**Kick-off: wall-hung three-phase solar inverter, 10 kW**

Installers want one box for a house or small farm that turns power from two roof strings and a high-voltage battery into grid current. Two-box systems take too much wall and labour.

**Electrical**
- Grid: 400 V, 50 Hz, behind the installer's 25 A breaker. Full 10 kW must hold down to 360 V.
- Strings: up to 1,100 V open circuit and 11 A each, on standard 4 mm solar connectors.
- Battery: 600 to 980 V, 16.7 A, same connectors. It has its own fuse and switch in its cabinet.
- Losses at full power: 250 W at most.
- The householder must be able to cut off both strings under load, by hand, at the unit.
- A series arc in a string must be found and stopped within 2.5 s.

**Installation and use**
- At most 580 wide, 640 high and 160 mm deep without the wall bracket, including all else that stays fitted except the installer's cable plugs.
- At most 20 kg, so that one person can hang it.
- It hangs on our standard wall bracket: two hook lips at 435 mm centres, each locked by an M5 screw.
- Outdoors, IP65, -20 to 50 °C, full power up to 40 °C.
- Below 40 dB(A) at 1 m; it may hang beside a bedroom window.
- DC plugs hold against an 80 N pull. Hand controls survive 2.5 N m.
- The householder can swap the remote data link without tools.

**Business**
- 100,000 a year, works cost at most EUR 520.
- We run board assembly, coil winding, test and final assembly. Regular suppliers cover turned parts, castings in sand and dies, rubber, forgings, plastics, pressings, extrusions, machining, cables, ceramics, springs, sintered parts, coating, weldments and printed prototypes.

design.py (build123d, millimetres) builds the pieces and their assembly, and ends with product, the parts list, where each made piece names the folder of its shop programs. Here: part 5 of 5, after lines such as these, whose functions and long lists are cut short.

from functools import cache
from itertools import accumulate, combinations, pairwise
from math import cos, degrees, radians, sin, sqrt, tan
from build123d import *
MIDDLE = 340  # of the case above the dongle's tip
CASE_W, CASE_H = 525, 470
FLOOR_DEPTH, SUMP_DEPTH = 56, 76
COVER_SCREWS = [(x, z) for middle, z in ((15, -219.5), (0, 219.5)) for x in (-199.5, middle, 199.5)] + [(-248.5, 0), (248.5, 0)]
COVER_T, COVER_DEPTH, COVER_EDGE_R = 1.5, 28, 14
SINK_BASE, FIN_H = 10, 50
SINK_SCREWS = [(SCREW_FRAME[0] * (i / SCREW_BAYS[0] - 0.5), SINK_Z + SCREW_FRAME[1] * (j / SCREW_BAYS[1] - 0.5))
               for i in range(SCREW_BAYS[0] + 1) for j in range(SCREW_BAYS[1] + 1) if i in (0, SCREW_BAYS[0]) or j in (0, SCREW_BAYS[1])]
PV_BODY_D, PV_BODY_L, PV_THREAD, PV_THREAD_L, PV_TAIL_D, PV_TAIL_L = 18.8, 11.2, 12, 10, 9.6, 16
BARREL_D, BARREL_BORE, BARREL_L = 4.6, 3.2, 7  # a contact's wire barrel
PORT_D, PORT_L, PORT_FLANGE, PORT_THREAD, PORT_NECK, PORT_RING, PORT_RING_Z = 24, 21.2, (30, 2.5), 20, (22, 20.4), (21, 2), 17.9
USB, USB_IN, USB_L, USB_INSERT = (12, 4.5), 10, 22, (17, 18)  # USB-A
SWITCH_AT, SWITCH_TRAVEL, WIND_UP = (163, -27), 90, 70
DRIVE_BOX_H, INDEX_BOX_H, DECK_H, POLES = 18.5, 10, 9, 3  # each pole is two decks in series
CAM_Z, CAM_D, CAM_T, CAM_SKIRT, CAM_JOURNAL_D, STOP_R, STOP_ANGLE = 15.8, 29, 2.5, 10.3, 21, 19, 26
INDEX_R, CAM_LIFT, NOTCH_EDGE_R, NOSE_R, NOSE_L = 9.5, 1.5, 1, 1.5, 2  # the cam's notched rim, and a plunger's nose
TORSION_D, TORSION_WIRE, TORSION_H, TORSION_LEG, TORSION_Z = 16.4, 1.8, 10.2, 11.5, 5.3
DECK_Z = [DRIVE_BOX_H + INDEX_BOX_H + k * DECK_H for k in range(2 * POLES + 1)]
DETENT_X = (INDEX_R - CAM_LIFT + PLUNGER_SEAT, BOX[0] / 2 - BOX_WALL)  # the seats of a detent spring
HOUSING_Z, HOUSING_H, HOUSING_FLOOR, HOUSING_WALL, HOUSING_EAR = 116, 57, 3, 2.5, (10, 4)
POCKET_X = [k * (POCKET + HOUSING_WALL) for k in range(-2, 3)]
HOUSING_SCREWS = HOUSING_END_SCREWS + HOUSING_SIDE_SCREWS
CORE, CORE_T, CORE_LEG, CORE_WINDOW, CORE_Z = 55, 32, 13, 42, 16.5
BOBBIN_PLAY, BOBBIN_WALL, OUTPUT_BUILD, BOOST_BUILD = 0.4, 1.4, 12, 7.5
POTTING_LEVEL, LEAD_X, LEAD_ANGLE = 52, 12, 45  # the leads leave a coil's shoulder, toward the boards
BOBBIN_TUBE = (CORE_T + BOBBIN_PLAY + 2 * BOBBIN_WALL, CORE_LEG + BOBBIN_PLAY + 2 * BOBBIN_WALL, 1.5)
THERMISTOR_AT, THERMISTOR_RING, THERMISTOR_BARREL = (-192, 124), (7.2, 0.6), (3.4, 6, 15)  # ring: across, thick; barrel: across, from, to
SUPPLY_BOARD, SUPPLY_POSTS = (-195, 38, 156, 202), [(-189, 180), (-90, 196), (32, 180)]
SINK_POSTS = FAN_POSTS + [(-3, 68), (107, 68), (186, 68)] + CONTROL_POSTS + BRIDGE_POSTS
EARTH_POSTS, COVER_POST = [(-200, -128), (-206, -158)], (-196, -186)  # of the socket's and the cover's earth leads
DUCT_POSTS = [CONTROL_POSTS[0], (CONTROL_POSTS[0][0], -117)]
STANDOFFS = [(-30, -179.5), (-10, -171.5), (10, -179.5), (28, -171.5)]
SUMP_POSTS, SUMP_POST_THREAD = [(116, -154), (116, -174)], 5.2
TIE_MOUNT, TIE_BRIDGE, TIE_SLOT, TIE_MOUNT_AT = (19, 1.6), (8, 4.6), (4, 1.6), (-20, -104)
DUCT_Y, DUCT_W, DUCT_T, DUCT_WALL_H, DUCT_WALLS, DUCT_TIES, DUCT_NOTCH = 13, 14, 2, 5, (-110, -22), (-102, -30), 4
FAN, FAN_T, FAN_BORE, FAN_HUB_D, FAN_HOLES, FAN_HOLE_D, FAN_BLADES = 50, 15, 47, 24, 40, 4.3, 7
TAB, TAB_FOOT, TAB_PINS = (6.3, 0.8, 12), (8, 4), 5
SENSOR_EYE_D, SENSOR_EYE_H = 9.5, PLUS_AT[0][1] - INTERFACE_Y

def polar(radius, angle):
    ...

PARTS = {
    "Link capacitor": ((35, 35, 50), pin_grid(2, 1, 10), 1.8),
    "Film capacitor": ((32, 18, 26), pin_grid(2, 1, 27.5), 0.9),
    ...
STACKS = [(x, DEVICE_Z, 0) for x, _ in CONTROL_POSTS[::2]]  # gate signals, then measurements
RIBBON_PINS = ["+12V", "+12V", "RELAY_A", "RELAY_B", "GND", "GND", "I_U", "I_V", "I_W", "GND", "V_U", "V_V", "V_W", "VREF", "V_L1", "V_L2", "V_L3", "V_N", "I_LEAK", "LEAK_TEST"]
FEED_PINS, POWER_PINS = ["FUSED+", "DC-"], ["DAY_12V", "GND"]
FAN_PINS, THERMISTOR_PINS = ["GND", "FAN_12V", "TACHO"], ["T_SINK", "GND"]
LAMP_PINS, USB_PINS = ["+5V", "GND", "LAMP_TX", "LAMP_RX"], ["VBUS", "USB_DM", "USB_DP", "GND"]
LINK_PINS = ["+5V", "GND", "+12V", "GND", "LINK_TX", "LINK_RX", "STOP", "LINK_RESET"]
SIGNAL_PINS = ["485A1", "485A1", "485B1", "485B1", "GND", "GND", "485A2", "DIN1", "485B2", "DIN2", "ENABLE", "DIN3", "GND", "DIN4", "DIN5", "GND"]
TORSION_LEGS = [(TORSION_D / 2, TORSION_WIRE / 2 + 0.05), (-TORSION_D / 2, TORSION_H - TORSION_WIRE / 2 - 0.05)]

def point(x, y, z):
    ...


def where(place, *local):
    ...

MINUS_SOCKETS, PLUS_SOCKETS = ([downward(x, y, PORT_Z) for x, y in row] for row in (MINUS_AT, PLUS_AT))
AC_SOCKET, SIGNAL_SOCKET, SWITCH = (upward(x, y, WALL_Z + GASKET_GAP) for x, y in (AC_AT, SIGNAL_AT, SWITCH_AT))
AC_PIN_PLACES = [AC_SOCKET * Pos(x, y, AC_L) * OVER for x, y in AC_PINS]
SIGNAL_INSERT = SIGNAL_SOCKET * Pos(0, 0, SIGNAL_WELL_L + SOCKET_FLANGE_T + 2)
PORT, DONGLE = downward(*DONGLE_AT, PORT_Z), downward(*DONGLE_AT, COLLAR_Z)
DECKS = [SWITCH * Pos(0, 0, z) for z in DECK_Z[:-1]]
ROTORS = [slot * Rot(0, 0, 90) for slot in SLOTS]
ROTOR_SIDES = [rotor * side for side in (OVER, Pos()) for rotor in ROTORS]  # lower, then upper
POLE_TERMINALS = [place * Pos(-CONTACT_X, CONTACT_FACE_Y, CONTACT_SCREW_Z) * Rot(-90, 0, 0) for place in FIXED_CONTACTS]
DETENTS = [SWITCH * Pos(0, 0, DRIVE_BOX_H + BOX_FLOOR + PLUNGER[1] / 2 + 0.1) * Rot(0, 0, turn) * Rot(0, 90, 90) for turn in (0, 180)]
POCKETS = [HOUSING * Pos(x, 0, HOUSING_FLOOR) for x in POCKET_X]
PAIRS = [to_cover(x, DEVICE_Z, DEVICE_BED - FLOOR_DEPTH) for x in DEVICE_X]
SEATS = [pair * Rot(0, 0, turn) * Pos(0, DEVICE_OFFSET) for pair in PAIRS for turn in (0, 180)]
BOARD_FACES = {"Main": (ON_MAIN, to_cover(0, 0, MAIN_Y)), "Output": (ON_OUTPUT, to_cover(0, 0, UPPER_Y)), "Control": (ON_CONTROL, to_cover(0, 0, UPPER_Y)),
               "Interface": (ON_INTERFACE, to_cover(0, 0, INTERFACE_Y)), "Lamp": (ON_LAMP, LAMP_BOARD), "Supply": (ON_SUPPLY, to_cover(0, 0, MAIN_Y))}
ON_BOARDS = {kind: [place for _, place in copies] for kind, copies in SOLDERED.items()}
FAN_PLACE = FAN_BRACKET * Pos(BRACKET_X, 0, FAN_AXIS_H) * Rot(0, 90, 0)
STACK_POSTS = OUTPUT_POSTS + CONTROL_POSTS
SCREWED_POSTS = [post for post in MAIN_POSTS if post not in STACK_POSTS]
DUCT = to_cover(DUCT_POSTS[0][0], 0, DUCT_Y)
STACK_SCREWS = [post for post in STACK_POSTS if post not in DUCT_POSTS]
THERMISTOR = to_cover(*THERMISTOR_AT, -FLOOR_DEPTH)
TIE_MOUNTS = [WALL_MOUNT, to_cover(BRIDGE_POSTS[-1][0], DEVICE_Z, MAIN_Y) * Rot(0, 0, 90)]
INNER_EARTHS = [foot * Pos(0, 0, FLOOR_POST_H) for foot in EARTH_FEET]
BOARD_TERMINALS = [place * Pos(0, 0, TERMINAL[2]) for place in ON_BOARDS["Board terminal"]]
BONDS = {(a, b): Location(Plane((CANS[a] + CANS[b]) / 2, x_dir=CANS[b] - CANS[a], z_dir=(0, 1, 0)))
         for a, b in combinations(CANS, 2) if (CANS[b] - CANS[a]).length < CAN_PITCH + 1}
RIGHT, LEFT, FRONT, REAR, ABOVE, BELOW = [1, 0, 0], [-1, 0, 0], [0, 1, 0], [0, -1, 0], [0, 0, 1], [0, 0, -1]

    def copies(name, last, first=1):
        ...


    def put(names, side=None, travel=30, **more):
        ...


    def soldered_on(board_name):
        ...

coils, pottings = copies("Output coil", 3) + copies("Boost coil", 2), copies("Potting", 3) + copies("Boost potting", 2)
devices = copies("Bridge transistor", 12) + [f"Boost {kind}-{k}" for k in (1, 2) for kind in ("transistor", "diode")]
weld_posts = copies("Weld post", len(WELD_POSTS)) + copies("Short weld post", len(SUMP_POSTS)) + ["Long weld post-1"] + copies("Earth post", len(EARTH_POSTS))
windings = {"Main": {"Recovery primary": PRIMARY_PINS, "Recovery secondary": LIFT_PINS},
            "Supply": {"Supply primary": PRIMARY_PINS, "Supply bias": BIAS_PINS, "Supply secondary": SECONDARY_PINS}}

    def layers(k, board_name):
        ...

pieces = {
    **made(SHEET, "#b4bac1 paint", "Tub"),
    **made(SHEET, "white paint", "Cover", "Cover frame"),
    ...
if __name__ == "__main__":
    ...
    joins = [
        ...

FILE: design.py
        *[[name, f"{board_name} board-1", "solder"] for board_name in BOARD_FACES for name in soldered_on(board_name)],
        *[[name, "Main board-1", "solder"] for name in devices],
        *[[f"Clip sleeve-{k}", f"Device frame-{k}", "press"] for k in range(1, len(PAIRS) + 1)],
        *[[f"Capacitor bond-{k}", held, "glue"] for k, (a, b) in enumerate(BONDS, 1) for held in (f"Link capacitor-{a}", f"Link capacitor-{b}", "Main board-1")],
        *[[name, "Control board-1", "solder"] for name in copies("Stack socket", len(STACKS))],
        *[join for k, board_name in enumerate(("Main", "Output"), 1) for join in (
            *([*pair, "glue"] for pair in combinations([f"Choke core-{k}", *copies("Choke cup", 2 * k, 2 * k - 1)], 2)),
            *([winding, other, how] for winding in copies("Choke winding", 4 * k, 4 * k - 3)
              for other, how in ((f"Choke cup-{2 * k}", "glue"), (f"Choke base-{k}", "glue"), (f"{board_name} board-1", "solder"))))],
        # Varnish holds the transformers' layers and cores
        *[join for k, board_name in enumerate(windings, 1) for join in (
            *([*pair, "glue"] for pair in pairwise(layers(k, board_name))),
            *([*pair, "glue"] for pair in combinations([f"Transformer bobbin-{k}", *copies("Transformer core", 2 * k, 2 * k - 1)], 2)),
            *([f"Transformer bobbin-{k}", pin, "overmould"] for pin in copies("Transformer pin", 8 * k, 8 * k - 7)),
            *([pin, f"{board_name} board-1", "solder"] for pin in copies("Transformer pin", 8 * k, 8 * k - 7)),
            *([f"Transformer pin-{8 * k - 8 + number}", f"{name}-1", "solder"] for name, numbers in windings[board_name].items() for number in numbers))],
    ]

    def transformer_group(k, board_name, *sides):
        # The bobbin is moulded over its pins, not pushed onto them
        bobbin, *wound = layers(k, board_name)
        return {"group": f"transformer {k}", "steps": [
            put(copies("Transformer pin", 8 * k, 8 * k - 7)), put(bobbin, FRONT), *[put(name, in_place="wound") for name in wound],
            *map(put, copies("Transformer core", 2 * k, 2 * k - 1), sides)]}

    def choke_group(k):
        return {"group": f"choke {k}", "steps": [
            put(f"Choke core-{k}"), put(f"Choke cup-{2 * k - 1}", FRONT), put(f"Choke cup-{2 * k}", REAR), put(copies("Choke winding", 4 * k, 4 * k - 3), in_place="wound"),
            put(f"Choke base-{k}", REAR)]}

    def deck_steps(k, box, contact):
        """The contact's tongue is pushed between the blades of the welded rotor, and both are laid into the box."""
        return [put(box, ABOVE, 80),
                {"group": f"rotor {k}", "steps": [
                    put(f"Arc shield-{k}"),
                    *[put(f"{name}-{k + side}", way) for name in ("Switch blade", "Rotor cheek") for side, way in ((0, BELOW), (len(DECKS), ABOVE))], put(contact, FRONT)]},
                put(f"@rotor {k}", ABOVE, 80)]

    def pole_steps(k):
        return [*deck_steps(2 * k - 1, f"Contact box-{k}", f"Fixed contact-{k}"), *deck_steps(2 * k, f"Upper contact box-{k}", f"Fixed contact-{k + POLES}"),
                put(f"Series link-{k}", REAR), put(f"Link cover-{k}", ABOVE, 80)]

    def pair_steps(k):
        return [{"group": f"pair {k}", "steps": [put(f"Device frame-{k}"), put(f"Clip sleeve-{k}", REAR), put(f"Device clip-{k}", FRONT), put(devices[2 * k - 2:2 * k], REAR)]},
                put(f"@pair {k}", REAR)]

    order = [
        # Tub with its vent and sockets; it is coated between welding and clinching
        put("Tub-1"),
        put(weld_posts, FRONT, 90), put(copies("Vent nut", 2), FRONT, 90), put(copies("Standoff", 4), REAR), put(copies("Stud", 4) + copies("Switch pin", 2), BELOW, 45),
        {"group": "vent", "steps": [put("Vent cap-1"), put("Vent membrane-1", FRONT)]},
        put("Vent gasket-1", REAR), put("@vent", REAR), put(copies("Vent screw", 2), REAR),
        {"group": "AC socket", "steps": [put("AC socket-1"), put(copies("AC pin", 4) + ["Earth pin-1"], ABOVE), put("Pin lock-1", ABOVE), put("Pin lock screw-1", ABOVE)]},
        put("AC gasket-1", path=[[0, 0, 12], [0, 90, 0]]), put("@AC socket", path=[[0, 0, 12], [0, 90, 0]]), put(copies("Stud nut", 4), path=[[0, 0, 42], [0, 90, 0]]),
        {"group": "signal socket", "steps": [put("Signal socket-1"), put("Signal insert-1", ABOVE)]},
        put("Signal gasket-1", path=[[0, 0, 5], [0, 90, 0]]), put("@signal socket", path=[[0, 0, 5], [0, 90, 0]]), put(copies("Signal screw", 2), BELOW, 45),
        {"group": "port", "steps": [put("Dongle port-1"), put("USB socket-1", BELOW), put("Port O-ring-1", BELOW), put("Port gasket-1", ABOVE)]},
        put("@port", BELOW, 45), put("Port nut-1", path=[[0, 0, 12], [0, 90, 0]]),
        *[step for k in (1, 2, 3) for step in (
            {"group": f"minus {k}", "steps": [put(f"Minus socket-{k}"), put(f"Socket gasket-{k}", ABOVE), put(f"Socket O-ring-{k}", BELOW)]},
            {"group": f"plus {k}", "steps": [put(f"Plus socket-{k}"), put(f"Socket gasket-{k + 3}", ABOVE)]},
            put(f"@minus {k}", BELOW, 55), put(f"@plus {k}", BELOW, 55))],
        # The contacts come on their leads, with the cap nuts threaded on
        put(copies("Plus contact", 3) + copies("Minus contact", 3), path=[[0, 0, 48], [0, 90, 0]]), put(copies("Socket nut", 6), path=[[0, 0, 22], [0, 90, 0]]),
        # DC switch
        {"group": "switch", "steps": [
            put("Switch shaft-1"), put("Shaft O-ring-1", BELOW), put("Drive disc-1", ABOVE), put("Drive box-1", BELOW, 50),
            put("Torsion spring-1", ABOVE), put("Index cam-1", ABOVE), put(copies("Switch tie", 2), ABOVE), put(copies("Tie screw", 2), BELOW, 50),
            put("Index box-1", ABOVE, 80), put("Switch rod-1", ABOVE, 80),
            *[step for k, way in ((1, RIGHT), (2, LEFT)) for step in (
                {"group": f"detent {k}", "steps": [put(f"Plunger-{k}"), put(f"Detent spring-{k}", way)]}, put(f"@detent {k}", ABOVE, 80))],
            *[step for k in range(1, POLES + 1) for step in pole_steps(k)],
            put("End plate-1", ABOVE), put(copies("Tie screw", 4, 3), ABOVE), put("Switch gasket-1", BELOW)]},
        put("@switch", path=[[0, 0, 26], [0, 90, 0]]), put("Switch nut-1", BELOW, 45), put("Knob-1", BELOW, 45), put("Knob screw-1", BELOW, 45),
        # Heat sink, inductors and power devices
        {"group": "sink", "steps": [put("Heat sink-1"), put("Sink seal-1", FRONT)]},
        put("@sink", REAR), put(copies("Sink screw", len(SINK_SCREWS)), FRONT, 75),
        {"group": "inductors", "steps": [put("Inductor housing-1"), *[step for k, name in enumerate(coils, 1) for step in (
            {"group": f"inductor {k}", "steps": [put(f"Bobbin-{k}"), put(name, in_place="wound"), put(f"Core half-{k}", RIGHT),
                                                 put(f"Core half-{k + len(coils)}", LEFT), put(f"Basket-{k}", REAR, 50)]},
            put(f"@inductor {k}", FRONT, 70))], put(pottings, in_place="poured")]},
        put("@inductors", FRONT, 75), put(copies("Housing screw", len(HOUSING_SCREWS)), FRONT, 75),
        put(copies("Board post", len(SINK_POSTS)), FRONT, 75), put(copies("Insulator", len(SEATS)), FRONT, 75),
        put("Sink thermistor-1", FRONT, 75), put("Thermistor screw-1", FRONT, 75), put("Tie mount-1", FRONT, 45),
        # Boards
        {"group": "interface", "steps": [put("Interface board-1"), put(soldered_on("Interface"), FRONT)]},
        put("@interface", path=[[0, 3.5, 0], [0, 0, 11], [0, 90, 0]]), put(copies("Interface screw", len(STANDOFFS + SUMP_POSTS)), FRONT, 90),
        transformer_group(2, "Supply", RIGHT, LEFT),
        {"group": "supply", "steps": [put("Supply board-1"), put(soldered_on("Supply"), FRONT), put("@transformer 2", FRONT)]},
        put("@supply", FRONT, 75), put(copies("Supply screw", len(SUPPLY_POSTS)), FRONT, 75),
        put("Insulating film-1", path=[[0, 14, 0], [0, 0, 6], [0, 60, 0]]),
        choke_group(1), transformer_group(1, "Main", LEFT, RIGHT),
        {"group": "main", "steps": [put("Main board-1"), put(soldered_on("Main"), FRONT, 60), put("@choke 1", FRONT, 60), put("@transformer 1", FRONT, 60),
                                    put(copies("Capacitor bond", len(BONDS)), in_place="poured"), put("Tie mount-2", FRONT, 60),
                                    # The devices are soldered with their backs on a flat fixture, and are screwed down through the board
                                    *[step for k in range(1, len(PAIRS) + 1) for step in pair_steps(k)],
                                    put("Star post-1", FRONT, 60), put("Star washer-1", REAR), put("Star screw-1", REAR)]},
        put("@main", FRONT, 75), put(copies("Clip screw", len(PAIRS)), FRONT, 75), put(copies("Stack post", len(STACK_POSTS) + 1), FRONT, 75),
        {"group": "fan", "steps": [put("Fan bracket-1"), put(["Fan frame-1", "Fan rotor-1"], RIGHT), put(copies("Fan screw", 4), LEFT)]},
        put("@fan", FRONT, 75), put(copies("Board screw", len(SCREWED_POSTS)), FRONT, 75),
        choke_group(2),
        {"group": "output", "steps": [put("Output board-1"), put(soldered_on("Output"), FRONT, 40), put("@choke 2", FRONT, 40)]},
        {"group": "control", "steps": [put("Control board-1"), put(soldered_on("Control"), FRONT), put(copies("Stack socket", len(STACKS)), REAR)]},
        put("@output", FRONT, 50), put("@control", FRONT, 50), put("Star washer-2", FRONT, 50), put("Loom duct-1", FRONT, 50),
        put(copies("Stack screw", len(STACK_SCREWS)) + copies("Duct screw", len(DUCT_POSTS)) + ["Star screw-2"], FRONT, 50),
        *[put(copies(f"Terminal {name}", len(BOARD_TERMINALS)) + copies(f"Pole {name}", 2 * POLES) + copies(f"Earth post {name}", len(EARTH_POSTS)), FRONT, 95)
          for name in ("washer", "screw")],
        # Cover, hangers, caps and dongle
        put("Edge trim-1", REAR, 130),
        {"group": "lamps", "steps": [put("Lamp board-1"), put(soldered_on("Lamp"), REAR)]},
        {"group": "cover", "steps": [put("Cover frame-1"), put(copies("Cover nut", len(COVER_SCREWS)), FRONT), put("Cover-1", FRONT),
                                     *[put(name, REAR, 40) for name in ("Earth post-3", "Cover seal-1", "Lamp lens-1", "Earth post washer-3", "Earth post screw-3")],
                                     put("@lamps", REAR), put(copies("Lamp screw", 2), REAR)]},
        put("@cover", FRONT, 45), put(copies("Cover screw", len(COVER_SCREWS)), REAR, 130),
        put(copies("Hanger", 2), REAR, 60), put(copies("Hanger screw", 4), REAR, 65), put("Earth washer-1", LEFT, 60), put("Earth screw-1", LEFT, 70),
        put(["AC cap-1", "Signal cap-1"], BELOW, 50),
        {"group": "radio", "steps": [put("Dongle board-1"), put("USB plug-1", FRONT)]},
        {"group": "collar", "steps": [put("Dongle catch-1"), put("Dongle collar-1", BELOW)]},  # moulded over the catch
        {"group": "dongle", "steps": [put("Dongle shell-1"), put("@radio", ABOVE, 110), put("Light pipe-1", FRONT), put("@collar", ABOVE)]},
        put("@dongle", BELOW, 35),
    ]

    # Supplies, loads and the wiring that reaches them:
    #   strings 1 and 2, to 1100 V DC, 11 A each: DC sockets, "Strings", switch, "Switch", main board
    #   battery, 600 to 980 V DC, 16.7 A, fused and switched in its own cabinet: DC sockets, "Battery", DC link
    #   boost stages, 11 A each: main board, "Inductor 4" and "Inductor 5", main board
    #   link drain, 7 W at 980 V: four resistors in series across the DC link on the main board, tied to its middle
    #   grid, 3 x 400 V, 16.9 A, behind an outside breaker of 25 A: bridge, "Inductor 1" to "Inductor 3", output board, "Grid", AC socket; the filter's ripple returns by the star post
    #   earth: AC socket, "Earth", post in the tub; second post, "Cover earth", post in the cover; M6 screw on the sink
    #   link supply, 200 to 1100 V DC, 0.2 A: fuse on the main board, "Link feed", supply board; its 12.5 V 2.5 A return by "Day supply" to the gate drivers and,
    #     by "Fan", to the fan (0.13 A)
    #   night supply, 230 V: fuse and module on the output board, 12 V 0.85 A
    #   12 V from either supply through a diode, and 5 V 1.5 A from that: control board through the stack headers, relays (0.7 A) by "Ribbon",
    #     lamps and WLAN (0.35 A), interface board and arc detector by "Lamps and link", dongle (5 V 0.5 A) by "USB", meter and battery bus by "Signal"
    #   module recovery, 500 V 3 mA from 12 V: relay and resistors on the main board, negative rail, "Switch minus", "Strings minus"
    def way(place, *local):
        return list(Vector(where(place, *local)) - place.position)

    def lug(copy, place, out):
        return {"on": copy, "by": "ring M4", "at": where(place, 0, 0, 0), "out": out, "row": way(place, 0, 0, 1)}

    def earth_post(k, out):
        return lug(f"Earth post-{k}", INNER_EARTHS[k - 1], out)

    def terminal(k, out):
        return lug(f"Board terminal-{k}", BOARD_TERMINALS[k - 1], out)

    def pole(k, out):
        return lug(f"Fixed contact-{k}", POLE_TERMINALS[k - 1], out)

    def cup(copy, place):
        # Each lead is fastened in its contact's barrel on the bench, and hangs loose until its lug is screwed down
        return {"on": copy, "by": "solder", "at": where(place, 0, 0, -BARREL_L), "out": ABOVE, "after": copy}

    def dc_socket(kind, k):
        return cup(f"{kind} contact-{k}", (PLUS_SOCKETS if kind == "Plus" else MINUS_SOCKETS)[k - 1] * Pos(0, 0, -PV_TAIL_L))

    def header(kind, k, plug):
        place = ON_BOARDS[kind][k - 1]
        return {"on": f"{kind}-{k}", "by": plug, "at": where(place, 0, 0, PARTS[kind][0][2]), "out": way(place, 0, 0, 1), "row": way(place, 1, 0, 0)}

    def single(name, net, start, end, length, wire, amps, *points):
        return {"name": name, "after": "Star screw-2", "ends": {"a": start, "b": end}, "runs": [["a", length, *points, "b"]], "wires": [[net, "a.1", "b.1", wire, amps]]}

    def loom(name, start, end, run, nets):
        return {"name": name, "after": "Star screw-2", "ends": {"a": start, "b": end}, "runs": [{"via": ["a", *run, "b"], "cover": "twisted"}],
                "wires": [[net, f"a.{k}", f"b.{k}", f"AWG26 {colour}", amps] for k, (net, colour, amps) in enumerate(nets, 1)]}

    def tab(k):
        place = ON_BOARDS["Board tab"][k - 1]
        return {"on": f"Board tab-{k}", "by": "spade 6.3", "at": where(place, 0, 0, TAB[2]), "out": FRONT, "row": way(place, 1, 0, 0)}

    def flag(k, out):
        return tab(k) | {"by": "flag 6.3", "exit": out}

    def through_sensor(k):
        return [where(ON_BOARDS["Arc sensor"][k - 1], 0, side * PARTS["Arc sensor"][0][1] / 2, SENSOR_EYE_H) for side in (1, -1)]

    def tie(k, off):
        return {"tie": f"Tie mount-{k}", "at": where(TIE_MOUNTS[k - 1], 0, 0, TIE_BRIDGE[1] + off), "along": ABOVE}

    def coil_leads(k, *leads):
        """Net, end and length of the left and of the right lead."""
        wire, amps, build = ("4 mm2 1500 V", 16.9, OUTPUT_BUILD) if k <= 3 else ("2.5 mm2 1500 V", 11, BOOST_BUILD)
        high, wide, corner = BOBBIN_TUBE
        out = Vector(0, *polar(1, LEAD_ANGLE))
        shoulder = POCKETS[k - 1] * Pos(Vector(0, wide / 2 - corner, CORE_Z + (CORE_T + high) / 2 - corner) + out * (corner + build))
        return [single(f"Inductor {k} {name}", net, {"on": coils[k - 1], "by": "solder", "at": where(shoulder, x, 0, 0), "out": way(shoulder, *out)},
                       end, length, f"{wire} {colour}", amps)
                for (name, x, colour), (net, end, length) in zip((("start", -LEAD_X, "white"), ("end", LEAD_X, "red")), leads)]

    harnesses = [
        single("String 1 plus", "PV1+", dc_socket("Plus", 3), pole(1, LEFT), 105, "2.5 mm2 1500 V red", 11, *through_sensor(2)),
        single("String 2 plus", "PV2+", dc_socket("Plus", 2), pole(2, LEFT), 130, "2.5 mm2 1500 V red", 11, *through_sensor(1)),
        {"name": "Strings minus", "after": "Star screw-2", "ends": {"a": dc_socket("Minus", 3), "b": dc_socket("Minus", 2), "c": pole(3, LEFT)},
         "holds": {"y": {"at": point(105, -5, -135), "along": [0.5, 0.5, 0.7]}},
         "runs": [["a", 55, "y"], ["b", 58, "y"], ["y", 40, "c"]],
         "wires": [["PV-", f"{end}.1", "c.1", "2.5 mm2 1500 V black", 11] for end in "ab"]},
        {"name": "Switch plus", "after": "Star screw-2", "ends": {"a1": pole(4, RIGHT), "a2": pole(5, RIGHT), "b1": terminal(1, RIGHT), "b2": terminal(2, RIGHT)},
         "holds": {"t": tie(1, 4.4)},
         "runs": [{"via": run, "cover": "sleeve"} for run in (["a1", 95, "t"], ["a2", 80, "t"], ["t", 85, "b1"], ["t", 62, "b2"])],
         "wires": [[f"SW{k}+", f"a{k}.1", f"b{k}.1", "2.5 mm2 1500 V red", 11] for k in (1, 2)]},
        single("Switch minus", "SW-", pole(6, RIGHT), terminal(3, RIGHT), 95, "6 mm2 1500 V black", 22),
        single("Battery minus", "DC-", dc_socket("Minus", 1), terminal(4, BELOW), 75, "4 mm2 1500 V black", 16.7),
        single("Battery plus", "DC+", dc_socket("Plus", 1), terminal(5, BELOW), 90, "4 mm2 1500 V red", 16.7),
        *coil_leads(1, ("U_COIL", terminal(10, ABOVE), 48), ("U", tab(1), 60)),
        *coil_leads(2, ("V_COIL", terminal(11, ABOVE), 68), ("V", tab(2), 66)),
        *coil_leads(3, ("W_COIL", terminal(12, ABOVE), 88), ("W", tab(3), 55)),
        *coil_leads(4, ("BOOST2", tab(4), 66), ("FEED2", tab(5), 80)),
        *coil_leads(5, ("BOOST1", tab(6), 62), ("FEED1", tab(7), 60)),
        *[single(f"Grid {net}", net, cup(f"AC pin-{k}", AC_PIN_PLACES[k - 1]), terminal(5 + k, BELOW), length, f"4 mm2 {colour}", 16.9)
          for k, (net, colour, length) in enumerate((("L1", "brown", 60), ("L2", "black", 58), ("L3", "grey", 72), ("N", "blue", 78)), 1)],
        single("Earth", "PE", cup("Earth pin-1", AC_PIN_PLACES[4]), earth_post(1, [0.6, 0, -0.8]), 60, "4 mm2 green-yellow", 0),
        # Its lug goes under the cover's screw while the cover lies open beside the tub
        single("Cover earth", "PE", earth_post(2, [0.6, 0, -0.8]), earth_post(3, [-0.6, 0, 0.8]), 160, "4 mm2 flex green-yellow", 0),
        {"name": "Link feed", "after": "Stack post-1", "ends": {"a1": flag(8, ABOVE), "a2": flag(9, ABOVE), "b1": tab(10), "b2": tab(11)},
         "holds": {"t": tie(2, 2.2), "g": {"by": "glue", "on": "Inductor housing-1", "at": point(sum(POCKET_X[:2]) / 2, HOUSING_H - FLOOR_DEPTH + 2.2, HOUSING_Z), "along": ABOVE}},
         "runs": [["a1", 85, "t"], ["a2", 110, "t"], {"via": ["t", 125, point(-100, -22, 54), "g"], "cover": "twisted"}, ["g", 88, "b1"], ["g", 98, "b2"]],
         "wires": [[net, f"a{k}.1", f"b{k}.1", f"AWG20 silicone 3000 V {colour}", 0.2] for k, (net, colour) in enumerate(zip(FEED_PINS, ("red", "black")), 1)]},
        {"name": "Day supply", "after": "Stack post-1", "ends": {"a": header("Power header", 2, "JST VH 2"), "b": header("Power header", 1, "JST VH 2")},
         "runs": [{"via": ["a", 120, point(-192, -6, 116), "b"], "cover": "twisted"}],
         "wires": [[net, f"a.{k}", f"b.{k}", f"AWG20 {colour}", 2.5] for k, (net, colour) in enumerate(zip(POWER_PINS, ("orange", "black")), 1)]},
        loom("Fan", {"on": "Fan frame-1", "by": "lead", "at": where(FAN_PLACE, -FAN / 4, -FAN / 2, FAN_T / 2), "out": ABOVE, "row": RIGHT, "pitch": 1.5},
             header("Fan header", 1, "JST XH 3"), [50], zip(FAN_PINS, ("black", "red", "yellow"), (0.13, 0.13, 0.01))),
        loom("Thermistor", {"on": "Sink thermistor-1", "by": "lead", "at": where(THERMISTOR, 0, THERMISTOR_BARREL[2], (THERMISTOR_BARREL[0] + THERMISTOR_RING[1]) / 2),
                            "out": BELOW, "row": RIGHT, "pitch": 1.4}, header("Sensor header", 1, "JST XH 2"), [60], [(net, "black", 0.001) for net in THERMISTOR_PINS]),
        {"name": "Ribbon", "after": "Star screw-2", "runs": [["a", 22, "b"]],
         "ends": {end: header("Ribbon header", k, "IDC 2x10") | {"exit": side} for end, k, side in (("a", 2, LEFT), ("b", 1, RIGHT))},
         "cables": [{"kind": "ribbon 20-way", "from": "a", "to": "b",
                     "cores": [[net, str(k), str(k), "grey", 0.4 if net in ("+12V", "GND") else 0.1] for k, net in enumerate(RIBBON_PINS, 1)]}]},
        {"name": "Lamps and link", "after": "Star screw-2",
         "ends": {"a1": header("Small header", 1, "JST XH 4"), "b1": header("Small header", 3, "JST XH 4"),
                  "a2": header("Link header", 1, "JST XH 8"), "b2": header("Link header", 2, "JST XH 8")},
         "holds": {name: {"tie": "Loom duct-1", "at": where(DUCT, 0, -z, DUCT_T + 3.6), "along": BELOW} for name, z in zip(("low", "high"), DUCT_TIES)},
         "runs": [{"via": run, "cover": "sleeve"} for run in (["a1", 40, "high"], ["a2", 100, "high"], ["high", 73, "low"], ["low", 130, point(-40, -12, -122), "b1"], ["low", 110, "b2"])],
         "wires": [[net, f"a{branch}.{k}", f"b{branch}.{k}", f"AWG26 {colour}", amps] for branch, nets in enumerate((
             zip(LAMP_PINS, ("red", "black", "yellow", "blue"), (0.35, 0.35, 0.01, 0.01)),
             zip(LINK_PINS, ("red", "black", "orange", "black", "white", "grey", "yellow", "violet"), (0.7, 0.4, 0.05, 0.4, *4 * [0.01]))), 1)
             for k, (net, colour, amps) in enumerate(nets, 1)]},
        loom("USB", {"on": "USB socket-1", "by": "lead", "at": where(PORT, 0, 0, PORT_L - USB_INSERT[1]), "out": ABOVE, "row": RIGHT, "pitch": 2},
             header("Small header", 2, "JST XH 4"), [65], zip(USB_PINS, ("red", "white", "green", "black"), (0.5, 0.01, 0.01, 0.5))),
        loom("Signal", {"on": "Signal insert-1", "by": "lead", "at": where(SIGNAL_INSERT, 0, 0, 0), "out": ABOVE, "row": RIGHT, "pitch": 1.75},
             header("Signal header", 1, "JST PHD 2x8"), [65], [(net, "black" if net == "GND" else "white", 0.05) for net in SIGNAL_PINS]),
    ]

    product = {
        "name": "Three-phase grid-tied solar inverter, 10 kW",
        "yearly": 100000,
        "pieces": pieces,
        "bodies": {
            "frame": ["Tub-1"],
            "rotor": ["Index cam-1", "Switch rod-1", *copies("Arc shield", len(ROTORS)), *copies("Switch blade", len(ROTOR_SIDES)), *copies("Rotor cheek", len(ROTOR_SIDES))],
            "knob": ["Knob-1", "Knob screw-1", "Switch shaft-1", "Shaft O-ring-1", "Drive disc-1"],
            "right plunger": ["Plunger-1"],
            "left plunger": ["Plunger-2"],
            "dongle": ["Dongle collar-1", "Dongle catch-1", "Dongle shell-1", "Dongle board-1", "USB plug-1", "Light pipe-1"],
            "fan rotor": ["Fan rotor-1"],
        },
        "joins": joins,

        "joints": [
            {"name": "dc switch", "type": "hinge", "on": "frame", "moves": "rotor", "at": where(SWITCH, 0, 0, DECK_Z[0]), "axis": BELOW, "range": [0, SWITCH_TRAVEL],
             "holds_by": ["Plunger-1", "Index cam-1"]},
            {"name": "wind-up", "type": "hinge", "on": "rotor", "moves": "knob", "at": where(SWITCH, 0, 0, CAM_Z), "axis": BELOW, "range": [-WIND_UP, WIND_UP]},
            *[{"name": f"{side} detent", "type": "slide", "on": "frame", "moves": f"{side} plunger", "at": where(place, 0, 0, DETENT_X[0]), "axis": way, "range": [0, CAM_LIFT]}
              for side, place, way in zip(("right", "left"), DETENTS, (RIGHT, LEFT))],
            {"name": "dongle", "type": "slide", "on": "frame", "moves": "dongle", "at": where(DONGLE, 0, 0, 0), "axis": BELOW, "range": [0, 30], "comes_out": True,
             "holds_by": ["Dongle catch-1", "Dongle port-1"]},
            {"name": "fan", "type": "hinge", "on": "frame", "moves": "fan rotor", "at": where(FAN_PLACE, 0, 0, FAN_T / 2), "axis": RIGHT},
        ],
        "stops": [*[{"joint": "dc switch", "at": at, "between": ["Index cam-1", "Drive box-1"]} for at in (0, SWITCH_TRAVEL)],
                  *[{"joint": "wind-up", "at": at, "between": ["Drive disc-1", "Index cam-1"]} for at in (-WIND_UP, WIND_UP)],
                  {"joint": "dongle", "at": 0, "between": ["Dongle collar-1", "Dongle port-1"]}],
        "followers": [{"joint": f"{side} detent", "between": [f"Plunger-{k}", "Index cam-1"], "toward": -1} for k, side in enumerate(("right", "left"), 1)],
        "springs": [{"copy": "Torsion spring-1", "window": True,
                     **{end: [body, where(SWITCH, TORSION_LEG, y, TORSION_Z + z)] for end, body, (y, z) in zip(("from", "to"), ("knob", "rotor"), TORSION_LEGS)}},
                    *[{"copy": f"Detent spring-{k}", "from": [f"{side} plunger", where(place, 0, 0, DETENT_X[0])], "to": ["frame", where(place, 0, 0, DETENT_X[1])]}
                      for k, (side, place) in enumerate(zip(("right", "left"), DETENTS), 1)]],
        "bends": [["Dongle catch-1", "Dongle port-1"],
                  *[[f"Switch blade-{2 * k - 1 + upper + side}", tongue] for k in range(1, POLES + 1) for upper in (0, 1) for side in (0, len(DECKS))
                    for tongue in (f"Fixed contact-{k + upper * POLES}", f"Series link-{k}")]],
        "drives": [{"joint": "fan", "by": ["Fan frame-1", "Fan rotor-1"], "rated": 0.002, "peak": 0.003, "speed": 24000, "brake": False}],
        "tools": [],
        "harnesses": harnesses,
        "order": order,
        "show": [{"light": True, "move": {"fan": 1080}, "seconds": 1.2, "steady": True},
                 {"move": {"wind-up": WIND_UP}, "seconds": 0.6}, {"move": {"dc switch": SWITCH_TRAVEL, "wind-up": 0}, "seconds": 0.5},
                 {"move": {"dongle": 30}, "seconds": 0.8}, {"move": {"dongle": 0}, "seconds": 0.8},
                 {"move": {"wind-up": -WIND_UP}, "seconds": 0.6}, {"move": {"dc switch": 0, "wind-up": 0}, "seconds": 0.5},
                 {"light": True, "move": {"fan": 2160}, "seconds": 1.2, "steady": True}],
        "stands": False,
        "mounted": copies("Hanger", 2),
        "spec": {
            "size": [CASE_W, FLOOR_DEPTH + SINK_BASE + FIN_H + COVER_DEPTH, MIDDLE + CASE_H / 2],
            "grams": 16400,
            "volts": 400, "dc_volts": 1100, "amps": 16.9, "hz": 50, "ka": 6, "watts": 10000, "watts_lost": 207, "ip": "IP65",
            "cooling": "AN",  # the fan only stirs the air inside
            "loads": [{"joint": "dc switch", "newton_metres": 3}, *[{"on": f"{kind} socket-1", "newtons": 90, "way": BELOW} for kind in ("Plus", "Minus")]],
            "mates": [*[[name, "PV male"] for name in copies("Plus socket", 3)], *[[name, "PV female"] for name in copies("Minus socket", 3)], ["AC socket-1", "M40x1.5"],
                      ["Transformer core-1", "ETD core 29"], ["Transformer bobbin-1", "ETD bobbin 29"]],
            "swap": {"pull": BELOW, "grip": "Dongle shell-1", "release": "dongle", "live": False, "tools": False},
        },
    }
